**Kick-off: three-pole busbar feeder terminal block**

Panel builders link rows of motor protection breakers with a comb busbar. They need a terminal block that brings a three-phase supply cable to that busbar. We plan 100,000 a year. It is a cheap accessory, so piece cost matters in every choice.

**Fit.** The block goes into the supply terminals of one 45 mm wide breaker, together with the busbar's own forks. These terminals are its only support. They have M4 clamp screws at 14.5 mm pitch. They take a fork 8.4 mm wide and at most 2 mm thick, with a slot 4.2 x 7 mm and a 6.2 mm neck, straight and bare for 12.5 mm. Phase barriers 1.5 mm thick stand 3.5 mm high between them. The block may be no wider than the breaker, 30 mm high above it and 45 mm from front to back. The busbar runs behind, so at most 2 mm may stand behind the forks' rear faces. Mass: 50 g at most.

**Electrical.** 65 A and 600 V a pole, 6 kV impulse. Between poles, 5.5 mm clearance and 10 mm creepage. Total loss under 2 W. Finger-safe (IP20) once fitted and wired, in a closed cabinet. Insulation to UL 94 V-0.

**Cables.** One a pole, from above: IEC 60228 copper, 6 to 25 mm², rigid or flexible, up to 7.8 mm bare and 10.2 mm insulated, stripped 12 mm. A core must not be able to miss its clamp. Fitters work from the front with a size 2 cross driver or a 1.2 x 6.5 mm blade, at 2.5 N m, and lean on it with 150 N. That must not bend the block. A 25 mm² cable must hold a 135 N pull.

**Making it.** We make small electrical fittings. A mould may have one side action at most, and our assembly line loads parts from one side only.

---

**Fitting three clamps into 45 mm**

The breaker fixes the pitch at 14.5 mm and the width at 45 mm. If I keep the cables at the fork pitch, each pole can have a pocket 13 mm wide with 1.5 mm walls: 2 x 14.5 + 13 + 2 x 1.5 = 45 mm. Nothing is left for spreading the poles, so each pole runs straight from front to back.

The cable comes from above, the driver from the front, and the fork points down. The first question is how to clamp. A screw straight onto the cable needs no more depth, but its tip turns on the strands of a flexible core, and each pole needs a thick tapped block. I choose a rising cage: a steel frame round a copper pad. The screw's tip bears on the pad's front and draws the frame forward, so the frame's floor presses the cable on the pad's back. The cable sees no rotation. The clamping force also stays in metal, so creep of the plastic cannot loosen it.

The second question is where the pad stands. In the plane of the forks, the conductor would be a flat strip. But then the cable (8.2 mm of opening), the cage floor (2.1), play (0.2) and a wall (4) all stand behind the pad, 14.5 mm in all, and the brief allows 2. So I put the pad 16.5 mm in front of the fork and join them with a level web. The web lies under the cage and also stops the cable.

**The copper carries the block**

The forks are the only support, so the necks take the fitter's push. The screw axis is 26 mm above the fork tips and the neck is down to its 6.2 mm width from 9.3 mm up, a lever of 16.7 mm. With 2 mm strip each neck has a section modulus of 6.2 x 2²/6 = 4.13 mm³, and three share 150 x 16.7 / (3 x 4.13) = 202 MPa. Copper strip of temper R290 yields at about 250. Strip of 1.5 mm would see about 360 and bend, so I use the full 2 mm that the terminal allows.

At 65 A the neck, 12.4 mm², carries 5.2 A/mm², which is dense but only over some 15 mm. Pad, web, neck and fork are one stamped strip of ETP copper. A separate fork joined to the pad would add perhaps 0.03 milliohm a pole, or 3 x 65² x 0.00003 = 0.4 W out of the 2 W allowed. The prongs are 2.1 mm wide, just over the strip's thickness, so they can still be punched. The inner bend radius is 2.5 mm.

**Cage and screw**

At 2.5 N m an M5 screw gives about 2.5 / (0.2 x 0.005) = 2500 N, and perhaps 3300 N when oiled. Its flat tip is 4 mm across and presses on the copper with 200 to 260 MPa; a flat tip sinks in only at about three times the yield. At the same torque an M4 tip of some 3 mm would give over twice that pressure.

The cage is folded from one strip, with two flaps lapped at the front and tapped together. That gives 4.2 mm of thread; at 3300 N the shear is 3300 / (π x 4.1 x 4.2 x 0.7), about 87 MPa. A thin core loads the floor in the middle. With its ends held by the sides, the moment is 2500 x 10.3 / 8 = 3200 N mm on about 4.7 mm³, or some 680 MPa. This needs case-hardened steel. The model names only zinc-plated DC01, so the hardening must still be specified. Strip of 1.8 mm would raise the stress to about 900 MPa, leave too little for an oiled screw and save only 3 g a block, so I take 2.1 mm.

The jaws open to 8.2 mm for the 7.8 mm core. They close by 7.6 mm to 0.6 mm, well under the 2.8 mm of a solid 6 mm² core. As the floor moves forward it would leave a gap behind it where a core could miss the clamp. A tail bent back from the floor covers that gap. It is 4.1 mm wide under an 8.5 mm throat, so 2.2 mm stays open on each side.

The screw stays at one depth. Its length is 0.5 mm of gap, 4.25 of flaps, 7.6 of travel and 0.8 of thread run-out, which makes 13.15; I use 13.5. The 9 mm head sits behind a 6.8 mm lip that passes the 6.5 mm blade. On loosening, the head pushes on that lip and drives the cage open, so I need no spring.

**Closing the pockets without losing creepage**

The housing is glass-filled PA6, V-0. It is drawn upward, so collars, pockets and the hoods behind the necks all lie along the draw. Only the front face and the screw wells need a slide, which uses up the one side action. The pockets are open below, and a moulded base with three plugs shuts them.

A snapped base would be cheaper to join, but I estimate only 6.6 mm of creepage from cage to cage through its gaps. So I weld the base ultrasonically. The plugs' feet are 0.2 mm a side oversize and melt into the pockets. The partitions run on into grooves in the base, and ribs on its back stand between the hoods.

The base's skirt steps in from 45 to 38.2 mm and has two slots, 2 mm wide and 4 mm high, for the phase barriers. Crush ribs in the hoods press the necks against the base's back, which puts the forks in one plane.

The collar bore is 10.3 mm. Thick insulation stops on a funnel below it, and thinner cables stop on the web. Either way the insulation stays above the jaws.

**Assembly**

Nothing is bought in. The screws are cold headed from boron steel, since 300,000 a year rules out turning. A screw is started in each cage and the pad is pushed through behind its tip. The three sets go up into the housing, where crush ribs grip the pads' ends. The base follows from the same side and is welded. Each clamp is then run shut and open, and each block gets an insulation test between poles.

**Against the brief**

- Width: 45 mm, met at nominal with nothing to spare, so the mould must be held to the minus side.
- Height above the breaker: 25.5 mm of 30, met. Depth: 42.6 mm of 45 over the well rims and hoods, met.
- Behind the forks: 1.4 mm of 2, met; still to be tried on a busbar.
- Forks: drawn to the given sizes and met at nominal, but the 2 mm thickness has nothing to spare, so the strip must be ordered to the minus side. Phase barriers: 0.5 mm of play on both their thickness and their height, met.
- Mass: 69 g against 50, missed. The three cages make about 22 g of it. The clamp needs their strength, but the miss stays open. Thinner cage strip would save only 3 of the 19 g, so I ask the buyer: may the block weigh 69 g?
- Current: 65 A. With an estimated 0.12 milliohm a pole, the loss is 3 x 65² x 0.00012, about 1.5 W against 2. Loss and heating are to be tested.
- Clearance: 6.1 mm between forks, and 5.9 with each slot's 0.1 mm of play on its M4 screw, against 5.5; met. Creepage: 10.8 mm by estimate against 10, and it depends on the weld; to be tested, as is the 6 kV impulse.
- IP20: the collar mouths are about 11 mm across and the screw heads lie 5.7 mm down their wells. The finger test is to be done.
- V-0: the PA6 is a V-0 grade, but the collar walls are only some 0.8 mm thick; its rating at that thickness is to be checked.
- Cables: 6 to 25 mm² fit at nominal, but a 7.8 mm core has only 0.2 mm a side in the cage's window, and 10.2 mm insulation 0.05 in the collar, so their free entry is to be tried. The gaps beside the tail are too small for the thinnest core; met for rigid cores. A flexible 6 mm² core can flatten to about 6 / 8.2 = 0.7 mm, close to the 0.6 mm at which the jaws stop, and stray strands could pass the tail; to be tested.
- Pull: friction holds 2 x 0.15 x 2500 = 750 N against 135, met on paper. The pull also bends the necks, to about 145 MPa by estimate if the housing spreads it over all three; to be tested.
- Push of 150 N: 202 MPa if the necks share it evenly. A push on an outer screw loads the nearest neck more, and over 250 / (3 x 202) = 41% of the load would bend it. Each neck's share, here and under the pull, is to be worked out and then tested. Two necks alone would see 303 MPa and bend, so the fitting instructions must say: tighten all three breaker screws first, and only then the cable clamps.
- Torque of 2.5 N m: the screw and its thread bear it by the figures above. The cage is the hardest-worked piece. In strip of 1.8 mm, a solid 6 mm² core could bring its folds and the reliefs beside the tail to some 1360 MPa at 2500 N, and at 3300 N to 1360 x 3300 / 2500 = 1800 MPa, against about 1500 for the case. Strip of 2.1 mm, with a floor 6.8 mm high instead of 7.1, brings this to 1800 x (1.8 / 2.1)² x 7.1 / 6.8 = 1380 MPa. That is only 8% under an estimated limit, so it isn't shown to hold: the stress at the folds and reliefs is to be worked out on the cage as drawn, and the reliefs are to be tested. The pocket has no width to spare, so the thicker strip leaves a window of 8.2 mm and a pad of 7.8; whether a 7.8 mm core enters freely is to be tried.
- Forced opening: the thread does not run out at the open stop, so the screw can load the housing's end walls. I estimate that walls of 2.8 mm would bear 1.5 N m; the full 2.5 N m in reverse would bring them near their strength. A cracked wall could bare live metal, so both are 4 mm thick. The load mainly bends them, so they bear about 1.5 x (4 / 2.8)² = 3.1 N m. An oiled screw leaves 3.1 x 2500 / 3300 = 2.3, short of 2.5, so the walls' stress is to be worked out, and thicker walls drawn if need be; then to be tested.
- One side action: met. Loading from one side: met for everything that enters the housing. The screw and the pad enter the cage from different sides, so the three sets must be made up before the line. I ask the buyer whether that can be done.
- Cost: not costed.

**Open points**

This is still missing, and holds up the release:

- the buyer's answer on mass, and on making up the sets
- the sums and specifications still owed for cage, screw, necks and end walls
- the tests and checks named above, the fitting instructions and the costing

design.py (build123d, millimetres) builds the pieces and their assembly, and ends with product, the parts list, where each made piece names the folder of its shop programs. Its other words: bodies: what moves as one, the first standing still; joins: how the copies of a body hold; joints: a tree, each at 0 in the pose drawn; stops: copies that meet at the end of a range; couples: gears, screws, belts and cables; order: each copy with the way it comes from, and how far; show: about six seconds of the product at work; stands: false if it is held, hung or bolted down; mounted: what a wall, door or bench holds; part_of: the larger machine; yearly: how many are made in a year; spec: the ratings, loads, sizes and flows of such a product; tools: tool points with their payload.

FILE: design.py
"""Three-pole busbar feeder terminal, 65 A, 600 V, with rising-cage clamps."""
from build123d import *


# Housing, base and conductors: y runs back from the front face, z up from the seam.
PITCH = 14.5
POLES = (-PITCH, 0, PITCH)
SEAM = 19  # above the fork tips
DRAFT = 0.5
FIT = 0.15  # round a conductor in its seats
PLAY = 0.2  # round a cage, a screw head or a neck
CRUSH_R, CRUSH = 0.4, 0.05  # half-round ribs that grip a conductor, and how far it flattens each

# Clamp screw: ISO metric M5; its recess takes an ISO 8764 size 2 cross driver or a 1.2 x 6.5 blade
THREAD, LEAD = 5, 0.8
SCREW_L, BLANK_D, TIP_CHAMFER, NECK_R = 13.5, 4.5, 0.25, 0.2
HEAD_D, HEAD_H, CROWN, HEAD_R = 9, 3.5, 0.3, 0.3  # the rim lies behind the well's lip
DRIVE_SLOT_W, DRIVE_SLOT_DEPTH = 1.5, 1.1
CROSS_SPAN, CROSS_W, TICK_R, TICK_W = 4.8, 1.1, 2, 0.4
CROSS_DEPTH, CONE_D, CONE_TIP_D, CONE_POINT = 2.5, 2.4, 2.3, 0.6  # as deep as an ISO 4757 size 2 recess
SCREW_TURNS = (110, 118, 100)
HEAD_Y = 4.2  # just behind the front end wall

# Conductor: the fork fits the M4 terminal of a 45 mm motor breaker (not the 17.8 mm comb of modular devices)
COPPER, BEND_R = 2, 2.5  # strip of temper R290, and its inner radius
FORK_W, FORK_H, FORK_SLOT_W, FORK_SLOT_H = 8.4, 7.8, 4.2, 7
NECK_W, TIP_R, SHOULDER_R = 6.2, 0.9, 1
SHOULDER = (FORK_W - NECK_W) / 2
PAD_W, PAD_END_R = 7.8, 0.5  # pad and web, narrower than the fork to pass the cage's window
WEB_Z = -1.25  # the web's underside: it lies close under the cage, and stops a cable that is stripped 12
PAD_Y = HEAD_Y + HEAD_H + SCREW_L
PAD_BACK = PAD_Y + COPPER

# Jaws: open, they pass the IEC 60947-1 gauge B8 for flexible 25 mm2; shut, the cage's folds meet the pad's edges
OPENING, TRAVEL = 8.2, 7.6
GROOVE_W, GROOVE_DEPTH, GROOVE_PITCH, PAD_GROOVE_L, CAGE_GROOVE_L = 0.6, 0.2, 1.5, 6.9, 5.4  # coined across both jaws
PAD_GROOVES = [n * GROOVE_PITCH for n in (-1.5, -0.5, 0.5, 1.5)]  # above the screw's axis
CAGE_GROOVES = [n * GROOVE_PITCH for n in (-2, -1, 0)]

# Cage: folded strip with lapped flaps; y runs back from the floor's inner face
STEEL, FOLD_R, LAP_GAP = 2.1, 1, 0.05
WINDOW_W, CAGE_L, PAD_GAP = 8.2, 9.5, 0.5
INNER_FLAP, OUTER_FLAP = 3.3, 5.2  # past the screw's axis
TAIL_W, TAIL_L, TAIL_R, TAIL_END_R = 4.1, 6.3, 1.4, 1  # the tail shuts the entry behind the rising floor
TAIL_RISE = 0.8  # above the sides, which leaves the floor wider
RELIEF_R, RUNOUT_R = 1, 1.5  # where the floor's edge runs into the tail, and into the sides
WINDOW_H = PAD_GAP + COPPER + OPENING
BRIDGE = 2 * STEEL + LAP_GAP
CAGE_FRONT = -WINDOW_H - BRIDGE
FLOOR_TOP = CAGE_L / 2 + TAIL_RISE - STEEL - TAIL_R
CAGE_Y = PAD_BACK + OPENING  # when open

# Housing
WIDTH, HEIGHT, CORNER_R, EDGE_R = 45, 14, 0.7, 0.4
PANEL_H, PANEL_BEVEL, PANEL_R, BORDER = 0.3, 0.2, 2.7, 0.55  # the raised panels on the front and on the skirt
WALL, END_WALL, ROOF, HOOD_ROOF = 1.5, 4, 2, 1  # the end walls bear the screw's thrust at the open stop
RIM_D, RIM_H, RIM_R, WELL_D, LIP_D = 8.8, 1.5, 0.3, 7.2, 6.8
COLLAR_D, COLLAR_H = 12, 5
COLLAR_BORE, THROAT_D = 10.3, 8.5  # for rigid or flexible 25 mm2 cable to IEC 60228, and its gauge B8
SEAT_DEPTH, SEAT_MOUTH, CHAMFER = 1.2, 5, 0.4  # for the pad's end
SEAT_RIB_PITCH, HOOD_RIB_PITCH = 6.6, 3
RIB, CRADLE_Y, FLUTE_W, POCKET_R, ROOT_R = 1.2, HEAD_Y + 2.5, 2.6, 1, 0.5
AXIS = HEIGHT / 2
CEILING, CHANNEL_TOP = HEIGHT - ROOF, HEIGHT - HOOD_ROOF
PAD_TOP = CEILING + SEAT_DEPTH
CABLE_Y = PAD_BACK + OPENING / 2
POCKET_W, POCKET_BACK = PITCH - WALL, CAGE_Y + STEEL + PLAY
DEPTH = POCKET_BACK + END_WALL
FORK_Y, FORK_BACK = DEPTH, DEPTH + COPPER  # just behind the body, to leave the busbar its room

# Base, and what meets it on the housing
STEP_H, SKIRT_H, TONGUES_W, STEP_R, SLOT_W = 2.5, 6.5, 38.2, 1.2, 2
SKIRT_Y, BASE_WALL, FLOOR, PLUG_H, SADDLE_W, CUP_W = 15, 1.25, 1, 2, 4, 9.5
WELD, WELD_H, LEAD_IN, TRAP = 0.2, 1.2, 0.1, 0.3  # the shear joint: interference a side, its height, play above it, and flash trap
BARRIER_W, BARRIER_H, BARRIER_BACK = WALL - 2 * TRAP, 1.4, DEPTH + BASE_WALL  # the partitions run on into grooves in the base
HOOD_W, HOOD_BACK, NOTCH_W = TONGUES_W - 2 * PITCH, FORK_BACK + FIT + BASE_WALL, NECK_W + 2 * PLAY
WEB_FRONT, WEB_BACK = PAD_BACK + BEND_R, FORK_Y - BEND_R  # the web's flat
CUP_FRONT, CUP_BACK = SKIRT_Y + BASE_WALL, POCKET_BACK - BASE_WALL
NECK_Y = CUP_BACK - FIT

POLE_PLACES = [(x, 0) for x in POLES]
GAP_PLACES = [(-PITCH / 2, 0), (PITCH / 2, 0)]


def band(width, y0, y1, radius=0, mode=Mode.ADD):
    """In the open sketch: a rectangle from y0 to y1 about each present place."""
    with Locations((0, (y0 + y1) / 2)):
        if radius:
            RectangleRounded(width, y1 - y0, radius, mode=mode)
        else:
            Rectangle(width, y1 - y0, mode=mode)


def drafted(sketch, amount, angle=DRAFT, mode=Mode.ADD):
    """In the open part: extrudes the sketch, with its sides leaning in by angle."""
    plane = Plane(sketch.sketch.faces()[0])
    for prism in extrude(amount=amount, mode=Mode.PRIVATE).solids():
        sides = prism.faces().sort_by(Axis(plane.origin, plane.z_dir))[1:-1]
        add(prism.draft(sides, plane, angle if amount > 0 else -angle), mode=mode)


def pockets(over):
    """The three pockets' outlines, grown by over; their rear corners cradle the open cages."""
    with BuildSketch(mode=Mode.PRIVATE) as plan:
        with Locations(*POLE_PLACES):
            band(POCKET_W + 2 * over, END_WALL - over, POCKET_BACK + over)
        fillet(plan.vertices().group_by(Axis.Y)[0], POCKET_R + over)
        fillet(plan.vertices().group_by(Axis.Y)[-1], FOLD_R + STEEL + PLAY + over)
    return plan.sketch


def make_housing():
    with BuildPart() as housing:
        with BuildSketch():
            band(WIDTH, PANEL_H, DEPTH)
        extrude(amount=HEIGHT, taper=DRAFT)
        fillet(housing.edges().filter_by(Axis.Y), CORNER_R)
        fillet(housing.faces().sort_by(Axis.Y)[0].edges(), EDGE_R)
        with BuildSketch(Plane.XZ) as panel:
            band(WIDTH - 2 * BORDER, BORDER, HEIGHT - BORDER)
            fillet(panel.vertices().group_by(Axis.Y)[-1], CORNER_R)
            fillet(panel.vertices().group_by(Axis.Y)[0], PANEL_R)
        extrude(amount=-END_WALL)
        chamfer(housing.faces().sort_by(Axis.Y)[0].edges(), PANEL_BEVEL)

        # A pocket for each pole guides its cage; the rebate at its mouth takes the weld's flash
        extrude(pockets(0), CEILING, taper=DRAFT, mode=Mode.SUBTRACT)
        fillet(housing.edges().filter_by_position(Axis.Z, CEILING - FIT, CEILING + FIT), ROOT_R)
        extrude(pockets(TRAP), TRAP, mode=Mode.SUBTRACT)

        # Barriers under the partitions run out under a ledge on the back; a flute above it evens the wall
        with BuildSketch(Plane.XY.offset(BASE_WALL)) as flutes, Locations(*GAP_PLACES):
            band(FLUTE_W, DEPTH - FLUTE_W / 2, HOOD_BACK, POCKET_R)
        drafted(flutes, HEIGHT, -DRAFT, Mode.SUBTRACT)
        with BuildSketch(), Locations(*GAP_PLACES):
            band(PITCH - NOTCH_W, DEPTH - RIB, BARRIER_BACK)
        extrude(amount=BASE_WALL)
        with BuildSketch(), Locations(*GAP_PLACES):
            band(BARRIER_W, CUP_FRONT + PLAY, BARRIER_BACK)
        extrude(amount=-BARRIER_H)

        # A hood behind each pocket holds the cage's tail, and covers the conductor down to the skirt's underside
        for front, height in ((DEPTH - RIB, HEIGHT), (DEPTH + LEAD_IN, -SKIRT_H)):
            with BuildSketch() as hoods, Locations(*POLE_PLACES):
                band(HOOD_W, front, HOOD_BACK, EDGE_R)
            drafted(hoods, height)
        with BuildSketch(Plane.XY.offset(-SKIRT_H)) as channels, Locations(*POLE_PLACES):
            band(NOTCH_W, CABLE_Y, FORK_BACK + FIT)
        drafted(channels, SKIRT_H + CHANNEL_TOP, mode=Mode.SUBTRACT)

        # Two crush ribs in each hood press the neck on the base's back, which puts the forks in one plane
        with BuildSketch(Plane.XY.offset(CHANNEL_TOP)), Locations(*POLE_PLACES):
            with Locations((0, FORK_BACK + CRUSH_R - CRUSH)), GridLocations(HOOD_RIB_PITCH, 0, 2, 1):
                Circle(CRUSH_R)
        extrude(amount=-CHANNEL_TOP - SKIRT_H)

        # A cradle of three ribs round the screw's head
        with BuildSketch(Plane.XY.offset(CEILING)) as ribs, Locations(*POLE_PLACES):
            band(POCKET_W + WALL / 2, CRADLE_Y - RIB / 2, CRADLE_Y + RIB / 2)
            band(HEAD_D + 2 * PLAY, 0, DEPTH, mode=Mode.SUBTRACT)
        drafted(ribs, PLUG_H + PLAY - CEILING)
        with BuildSketch(Plane.XY.offset(CEILING)), Locations(*POLE_PLACES):
            band(RIB, END_WALL, CRADLE_Y + RIB / 2)
        extrude(amount=AXIS + HEAD_D / 2 + PLAY - CEILING)

        # Seats for the pads' ends, each with four crush ribs and a chamfered mouth
        seats = [(x, PAD_Y + COPPER / 2) for x in POLES]
        with BuildSketch(Plane.XY.offset(CEILING)), Locations(*seats):
            Rectangle(PAD_W + 2 * FIT, COPPER + 2 * FIT)
            band(SEAT_MOUTH, 0, THROAT_D / 2)
            with GridLocations(SEAT_RIB_PITCH, COPPER + 2 * (CRUSH_R - CRUSH), 2, 2):
                Circle(CRUSH_R, mode=Mode.SUBTRACT)
        extrude(amount=SEAT_DEPTH, mode=Mode.SUBTRACT)
        with BuildSketch(Plane.XY.offset(CEILING)), Locations(*seats):
            Rectangle(PAD_W + 2 * CHAMFER, COPPER + 2 * CHAMFER)
        extrude(amount=CHAMFER + 2 * CRUSH, taper=45, mode=Mode.SUBTRACT)

        # Cable collars; the funnel in each stops the insulation of a thick cable
        entries = [(x, CABLE_Y) for x in POLES]
        with BuildSketch(Plane.XY.offset(HEIGHT)) as collars, Locations(*entries):
            Circle(COLLAR_D / 2)
        drafted(collars, COLLAR_H)
        funnel_h = (COLLAR_BORE - THROAT_D) / 2
        with BuildSketch(Plane.XY.offset(HEIGHT + funnel_h)) as bores, Locations(*entries):
            Circle(COLLAR_BORE / 2)
        drafted(bores, COLLAR_H, -DRAFT, Mode.SUBTRACT)
        with Locations(*[(x, y, HEIGHT + funnel_h) for x, y in entries]):
            CounterSinkHole(THROAT_D / 2, COLLAR_BORE / 2, funnel_h + ROOF, 90)
        fillet(housing.edges().group_by(Axis.Z)[-1], RIM_R)

        # Screw wells: each narrows to a lip that keeps the head captive
        wells = [(x, AXIS) for x in POLES]
        with BuildSketch(Plane.XZ) as rims, Locations(*wells):
            Circle(RIM_D / 2)
        drafted(rims, RIM_H)
        with Locations(Plane.XZ.offset(RIM_H)), Locations(*wells):
            Cone(LIP_D / 2, WELL_D / 2, RIM_H + END_WALL + PLAY, align=(Align.CENTER, Align.CENTER, Align.MAX), mode=Mode.SUBTRACT)
        fillet(housing.edges().group_by(Axis.Y)[0], RIM_R)
    return housing.part


def solid_skirt():
    """The base below the seam, before it is cored."""
    with BuildPart() as skirt:
        for width, height in ((WIDTH, STEP_H), (TONGUES_W, SKIRT_H)):
            with BuildSketch() as plan:
                band(width, SKIRT_Y + PANEL_H, DEPTH)
            drafted(plan, -height)
        fillet(skirt.edges().filter_by(Axis.Y).group_by(Axis.Z)[0], CORNER_R)
        fillet(skirt.edges().filter_by(Axis.Y).filter_by(lambda edge: edge.is_interior), STEP_R)
        fillet(skirt.edges().filter_by(Axis.Y).group_by(lambda edge: abs(edge.center().X))[-2], CORNER_R)
        fillet(skirt.faces().sort_by(Axis.Y)[0].edges().filter_by_position(Axis.Z, -SKIRT_H - FIT, -FIT), EDGE_R)

        # The raised panel follows the step
        with BuildSketch(Plane.XZ.offset(-SKIRT_Y)) as panel:
            band(WIDTH - 2 * BORDER, BORDER - STEP_H, 0)
            band(TONGUES_W - 2 * BORDER, BORDER - SKIRT_H, 0)
            fillet(panel.vertices().group_by(Axis.Y)[1], STEP_R)
            fillet(panel.vertices().group_by(Axis.Y)[0], PANEL_R)
        extrude(amount=-BASE_WALL)
        chamfer(skirt.faces().sort_by(Axis.Y)[0].edges().sort_by(Axis.Z)[:-1], PANEL_BEVEL)
        with BuildSketch() as plan:
            band(2 * WIDTH, SKIRT_Y, HOOD_BACK)
        drafted(plan, -SEAM, mode=Mode.INTERSECT)

        # Ribs between the hoods lengthen the creepage across the back
        with BuildSketch() as ribs, Locations(*GAP_PLACES):
            band(PITCH - HOOD_W - 2 * LEAD_IN, WEB_BACK, BARRIER_BACK)
        drafted(ribs, -SKIRT_H)

        # Slots for the breaker's phase barriers
        with BuildSketch(Plane.XY.offset(-STEP_H)) as slots, Locations(*GAP_PLACES):
            band(SLOT_W, 0, HOOD_BACK)
        drafted(slots, -SKIRT_H, -DRAFT, Mode.SUBTRACT)
    return skirt.part


def make_base():
    skirt = solid_skirt()
    with BuildPart() as base:
        add(skirt)

        # Plugs: the top of each finds its pocket, the foot melts into it; a saddle lies under each head
        extrude(pockets(WELD), WELD_H)
        extrude(pockets(-LEAD_IN), PLUG_H)
        chamfer(base.edges().group_by(Axis.Z)[-1], CHAMFER)
        with BuildSketch(Plane.XY.offset(BASE_WALL)), Locations(*POLE_PLACES):
            band(CUP_W, CRADLE_Y + RIB, CABLE_Y, POCKET_R)
        extrude(amount=PLUG_H, mode=Mode.SUBTRACT)
        with BuildSketch(Plane.XY.offset(PLUG_H)), Locations(*POLE_PLACES):
            band(SADDLE_W, CRADLE_Y - RIB, CRADLE_Y + RIB / 2)
        extrude(amount=AXIS - HEAD_D / 2 - PLAY - PLUG_H)

        # A cup in each tongue, with two cross ribs that carry the web, and a notch for its bend
        with BuildSketch(Plane.XY.offset(PLUG_H)) as cups, Locations(*POLE_PLACES):
            band(CUP_W, CUP_FRONT, CUP_BACK, POCKET_R)
            band(NOTCH_W, CABLE_Y, HOOD_BACK)
        drafted(cups, WEB_Z - PLUG_H, mode=Mode.SUBTRACT)
        with BuildSketch(Plane.XY.offset(WEB_Z)) as cores:
            with Locations(*POLE_PLACES):
                band(CUP_W - 2 * FIT, CUP_FRONT + FIT, WEB_FRONT, POCKET_R)
                band(CUP_W - 2 * FIT, WEB_FRONT + RIB, CUP_BACK - FIT, POCKET_R)
                band(NECK_W, WEB_BACK - PLAY, DEPTH - BASE_WALL)
            band(TONGUES_W - 2 * BASE_WALL, 0, DEPTH, mode=Mode.INTERSECT)
        drafted(cores, FLOOR - SKIRT_H - WEB_Z, mode=Mode.SUBTRACT)
        with BuildSketch(Plane.XY.offset(WEB_Z)) as notches, Locations(*POLE_PLACES):
            band(NOTCH_W - FIT, WEB_BACK, HOOD_BACK)
        drafted(notches, -BEND_R, mode=Mode.SUBTRACT)

        # Grooves for the partitions
        with BuildSketch(), Locations(*GAP_PLACES):
            band(BARRIER_W + 2 * LEAD_IN, CUP_FRONT, HOOD_BACK)
        extrude(amount=-BARRIER_H - LEAD_IN, mode=Mode.SUBTRACT)
    return base.part


def grooves(jaw, length, heights):
    """In the open part: coins grooves across the jaw that lies in this plane."""
    with BuildSketch(jaw) as lines, Locations(*[(0, height) for height in heights]):
        Rectangle(length, GROOVE_W)
    extrude(lines.sketch, -GROOVE_DEPTH, taper=30, mode=Mode.SUBTRACT)


def make_conductor():
    with BuildPart() as conductor:
        # Side view: pad, web and fork; the last bend lies wholly above the skirt's underside
        with BuildSketch(Plane.YZ):
            with BuildLine():
                mid_pad, mid_web, mid_fork = PAD_Y + COPPER / 2, WEB_Z + COPPER / 2, FORK_Y + COPPER / 2
                FilletPolyline((mid_pad, PAD_TOP), (mid_pad, mid_web), (mid_fork, mid_web), (mid_fork, -SEAM), radius=BEND_R + COPPER / 2)
            trace(line_width=COPPER)
        extrude(amount=FORK_W / 2, both=True)

        # Plan: the web narrows to the neck where it leaves its cup
        with BuildSketch(Plane.XY.offset(PAD_TOP)) as sides:
            Polygon((FORK_W / 2, NECK_Y - SHOULDER), (FORK_W / 2, HOOD_BACK), (NECK_W / 2, HOOD_BACK), (NECK_W / 2, NECK_Y), align=None)
            mirror(about=Plane.YZ)
        extrude(amount=PAD_TOP + SKIRT_H, dir=(0, 0, -1), mode=Mode.SUBTRACT)

        # Front view: pad, neck, shoulders and prongs
        with BuildSketch(Plane.XZ) as front:
            half = [(FORK_W / 2, -SEAM), (FORK_W / 2, FORK_H - SEAM), (NECK_W / 2, FORK_H + SHOULDER - SEAM),
                    (NECK_W / 2, -STEP_H), (PAD_W / 2, -STEP_H), (PAD_W / 2, PAD_TOP)]
            Polygon(*half, *[(-x, z) for x, z in reversed(half)], align=None)
            fillet(front.vertices().filter_by_position(Axis.Y, FIT - SEAM, -SKIRT_H), SHOULDER_R)
            fillet(front.vertices().group_by(Axis.Y)[-1], PAD_END_R)
            with Locations((0, -SEAM)):
                SlotOverall(2 * FORK_SLOT_H, FORK_SLOT_W, rotation=90, mode=Mode.SUBTRACT)
            fillet(front.vertices().group_by(Axis.Y)[0], TIP_R)
        extrude(amount=-HOOD_BACK, mode=Mode.INTERSECT)
        grooves(Plane((0, PAD_BACK, AXIS), x_dir=(-1, 0, 0), z_dir=(0, 1, 0)), PAD_GROOVE_L, PAD_GROOVES)
    return conductor.part


def make_cage():
    """The cable runs along z; the origin is where the screw's axis meets the floor."""
    side, floor, inner, outer = (WINDOW_W + STEEL) / 2, STEEL / 2, -WINDOW_H - STEEL / 2, CAGE_FRONT + STEEL / 2
    tail = (CAGE_L - STEEL) / 2 + TAIL_RISE
    with BuildPart() as cage:
        # Inner flap, side, floor, side and outer flap
        with BuildSketch():
            with BuildLine():
                FilletPolyline((INNER_FLAP, inner), (-side, inner), (-side, floor), (side, floor), (side, outer), (-OUTER_FLAP, outer), radius=FOLD_R + STEEL / 2)
            trace(line_width=STEEL)
        extrude(amount=CAGE_L / 2, both=True)

        # The tail is bent back from the floor; its bend leads the strands in
        with BuildSketch(Plane.YZ), Locations((TAIL_L - FOLD_R - RUNOUT_R, 0)):
            band(2 * TAIL_L, FLOOR_TOP, CAGE_L, RUNOUT_R)
        extrude(amount=PITCH / 2, both=True, mode=Mode.SUBTRACT)
        with BuildSketch(Plane.YZ):
            with BuildLine():
                FilletPolyline((floor, 0), (floor, tail), (TAIL_L, tail), radius=TAIL_R + STEEL / 2)
            trace(line_width=STEEL)
        extrude(amount=TAIL_W / 2 + RELIEF_R, both=True)
        with BuildSketch(Plane.XZ.offset(FOLD_R)), GridLocations(TAIL_W + WINDOW_W, 0, 2, 1):
            band(WINDOW_W, FLOOR_TOP, CAGE_L, RELIEF_R)
        extrude(amount=-CAGE_L, mode=Mode.SUBTRACT)
        fillet(cage.edges().filter_by(Axis.Z).group_by(Axis.Y)[-1], TAIL_END_R)
        grooves(Plane.XZ, CAGE_GROOVE_L, CAGE_GROOVES)

        # Tapped M5 through both flaps
        with Locations(Plane.XZ.offset(-CAGE_FRONT)):
            Hole(THREAD / 2, BRIDGE)
    return cage.part


def recess():
    """The cross seen along the screw, with a fine groove between each two wings."""
    with BuildSketch(mode=Mode.PRIVATE) as plan:
        Rectangle(CROSS_SPAN, CROSS_W)
        Rectangle(CROSS_W, CROSS_SPAN)
        with PolarLocations(0, 4, start_angle=45):
            Polygon((0, -TICK_W / 2), (TICK_R, 0), (0, TICK_W / 2), align=None)
    return plan.sketch


def make_clamp_screw():
    """The origin lies under the head; the shank points to -z."""
    with BuildPart() as screw:
        with BuildSketch(Plane.XZ) as section:
            with BuildLine():
                Polyline((CONE_D / 2, HEAD_H), (CONE_TIP_D / 2, HEAD_H - CROSS_DEPTH), (0, HEAD_H - CROSS_DEPTH - CONE_POINT),
                         (0, -SCREW_L), (BLANK_D / 2 - TIP_CHAMFER, -SCREW_L), (THREAD / 2, 2 * TIP_CHAMFER - SCREW_L),
                         (THREAD / 2, -LEAD), (BLANK_D / 2, -LEAD), (BLANK_D / 2, 0), (HEAD_D / 2, 0), (HEAD_D / 2, HEAD_H - CROWN))
                SagittaArc((HEAD_D / 2, HEAD_H - CROWN), (CONE_D / 2, HEAD_H), -CROWN / 10)
            make_face()
            fillet(section.vertices().group_by(Axis.X)[-1], HEAD_R)
            fillet(section.vertices().sort_by_distance((BLANK_D / 2, 0))[0], NECK_R)
        revolve(axis=Axis.Z)

        with BuildSketch(Plane.XY.offset(HEAD_H)):
            Rectangle(HEAD_D + 1, DRIVE_SLOT_W)
        extrude(amount=-DRIVE_SLOT_DEPTH, mode=Mode.SUBTRACT)
        with BuildSketch(Plane.XY.offset(HEAD_H)):
            add(recess())
        extrude(amount=-CROSS_DEPTH, mode=Mode.SUBTRACT)
    return screw.part


if __name__ == "__main__":
    housing, base, conductor = make_housing(), make_base(), make_conductor()
    cage, screw = make_cage(), make_clamp_screw()
    assembly = Compound(children=[
        Location((0, 0, SEAM)) * housing,  # Housing-1
        Location((0, 0, SEAM)) * base,  # Base-1
        *[Location((x, 0, SEAM)) * conductor for x in POLES],  # Conductor
        *[Location((x, CAGE_Y, SEAM + AXIS)) * cage for x in POLES],  # Cage
        *[Location((x, HEAD_Y + HEAD_H, SEAM + AXIS), (90, 0, turn)) * screw for x, turn in zip(POLES, SCREW_TURNS)],  # Clamp screw
    ])

NUMBERS = (1, 2, 3)
TORQUE, CLAMP_FORCE, CABLE_PULL = 2.5, 2500, 135  # N m, N, N
SHUT = 360 * TRAVEL / LEAD  # degrees of screw from open to shut

product = {
    "name": "Three-pole busbar feeder terminal",
    "yearly": 100000,
    "pieces": {
        "Housing": {"folder": "housing", "material": "PA6-GF30 V0", "finish": "black plastic"},
        "Base": {"folder": "base", "material": "PA6-GF30 V0", "finish": "black plastic"},
        "Conductor": {"folder": "conductor", "material": "copper ETP", "finish": "copper"},
        "Cage": {"folder": "cage", "material": "steel DC01", "finish": "zinc steel",
                 "threads": [{"male": False, "d": THREAD, "pitch": LEAD, "from": [0, CAGE_FRONT, 0], "to": [0, CAGE_FRONT + BRIDGE, 0]}]},
        "Clamp screw": {"folder": "clamp_screw", "material": "bolt steel 23MnB4", "finish": "zinc steel",
                        "threads": [{"male": True, "d": THREAD, "pitch": LEAD, "from": [0, 0, -LEAD], "to": [0, 0, -SCREW_L]}]},
    },
    "bodies": {"block": ["Housing-1", "Base-1", *[f"Conductor-{n}" for n in NUMBERS]],
               **{f"screw {n}": [f"Clamp screw-{n}"] for n in NUMBERS},
               **{f"cage {n}": [f"Cage-{n}"] for n in NUMBERS}},
    "joins": [["Base-1", "Housing-1", "weld"],  # ultrasonic shear joint; the plugs are drawn as moulded, before their feet melt
              *[[f"Conductor-{n}", "Housing-1", "press"] for n in NUMBERS]],  # on the crush ribs
    "joints": [
        *[{"name": f"tighten {n}", "type": "hinge", "on": "block", "moves": f"screw {n}",
           "at": [x, HEAD_Y + HEAD_H / 2, SEAM + AXIS], "axis": [0, 1, 0], "range": [0, SHUT]} for n, x in zip(NUMBERS, POLES)],
        *[{"name": f"clamp {n}", "type": "slide", "on": "block", "moves": f"cage {n}",
           "at": [x, PAD_Y, SEAM + AXIS], "axis": [0, -1, 0], "range": [0, TRAVEL]} for n, x in zip(NUMBERS, POLES)],
    ],
    "couples": [{"follows": f"clamp {n}", "drive": f"tighten {n}", "ratio": LEAD / 360, "between": [f"Cage-{n}", f"Clamp screw-{n}"]} for n in NUMBERS],
    "stops": [*[{"joint": f"clamp {n}", "at": 0, "between": [f"Cage-{n}", "Housing-1"]} for n in NUMBERS],
              *[{"joint": f"clamp {n}", "at": TRAVEL, "between": [f"Cage-{n}", f"Conductor-{n}"]} for n in NUMBERS]],
    "order": [
        *[{"group": f"pole {n}", "steps": [
            {"put": [f"Cage-{n}"]},
            {"put": [f"Clamp screw-{n}"], "from": [0, -1, 0], "travel": 8},
            {"put": [f"Conductor-{n}"], "from": [0, 0, -1], "travel": 14}]} for n in NUMBERS],
        {"put": ["Housing-1"]},
        *[{"put": [f"@pole {n}"], "from": [0, 0, -1], "travel": 22} for n in NUMBERS],
        {"put": ["Base-1"], "from": [0, 0, -1], "travel": 25},
    ],
    "show": [*[{"move": {f"tighten {n}": SHUT}, "seconds": 1.5} for n in NUMBERS],
             {"move": {f"tighten {n}": 0 for n in NUMBERS}, "seconds": 1.5}],
    "stands": False,
    "mounted": [f"Conductor-{n}" for n in NUMBERS],  # the breaker's terminals hold the forks only
    "part_of": "row of motor protection breakers on a comb busbar",
    "spec": {
        "volts": 600, "amps": 65, "hz": 50, "bil_kv": 6, "watts_lost": 1.5, "cooling": "AN", "grams": 69,
        "ka": 50,  # only behind a current-limiting fuse or breaker
        "ip": 20,  # once fitted and wired: only the forks are bare, below the skirt, where the breaker takes them in
        "size": [WIDTH, RIM_H + HOOD_BACK, SEAM + HEIGHT + COLLAR_H],
        # The comb fork of motor breakers: 8.4 wide, slot 4.2, at 14.5, not the modular one at 17.8
        "mates": [[f"Conductor-{n}", "comb fork", [x, FORK_Y + COPPER / 2, SEAM - SKIRT_H], [0, 0, -1]]
                  for n, x in zip(NUMBERS, POLES)],
        "swap": {"pull": [0, 0, 1], "grip": "Housing-1", "release": "the breaker's terminal screws", "live": False, "tools": True},
        # The hand turns a screwdriver, and "rated" is its torque; the force arises where a cable stops the cage
        "work": [{"drive": f"tighten {n}", "by": "hand", "out": f"clamp {n}", "travel": TRAVEL, "newtons": CLAMP_FORCE, "rated": 1000 * TORQUE} for n in NUMBERS],
        "loads": [{"joint": "tighten 3", "newton_metres": TORQUE},
                  {"on": "Conductor-3", "newtons": CABLE_PULL, "way": [0, 0, 1], "at": [PITCH, PAD_BACK, SEAM + AXIS]}],
    },
}
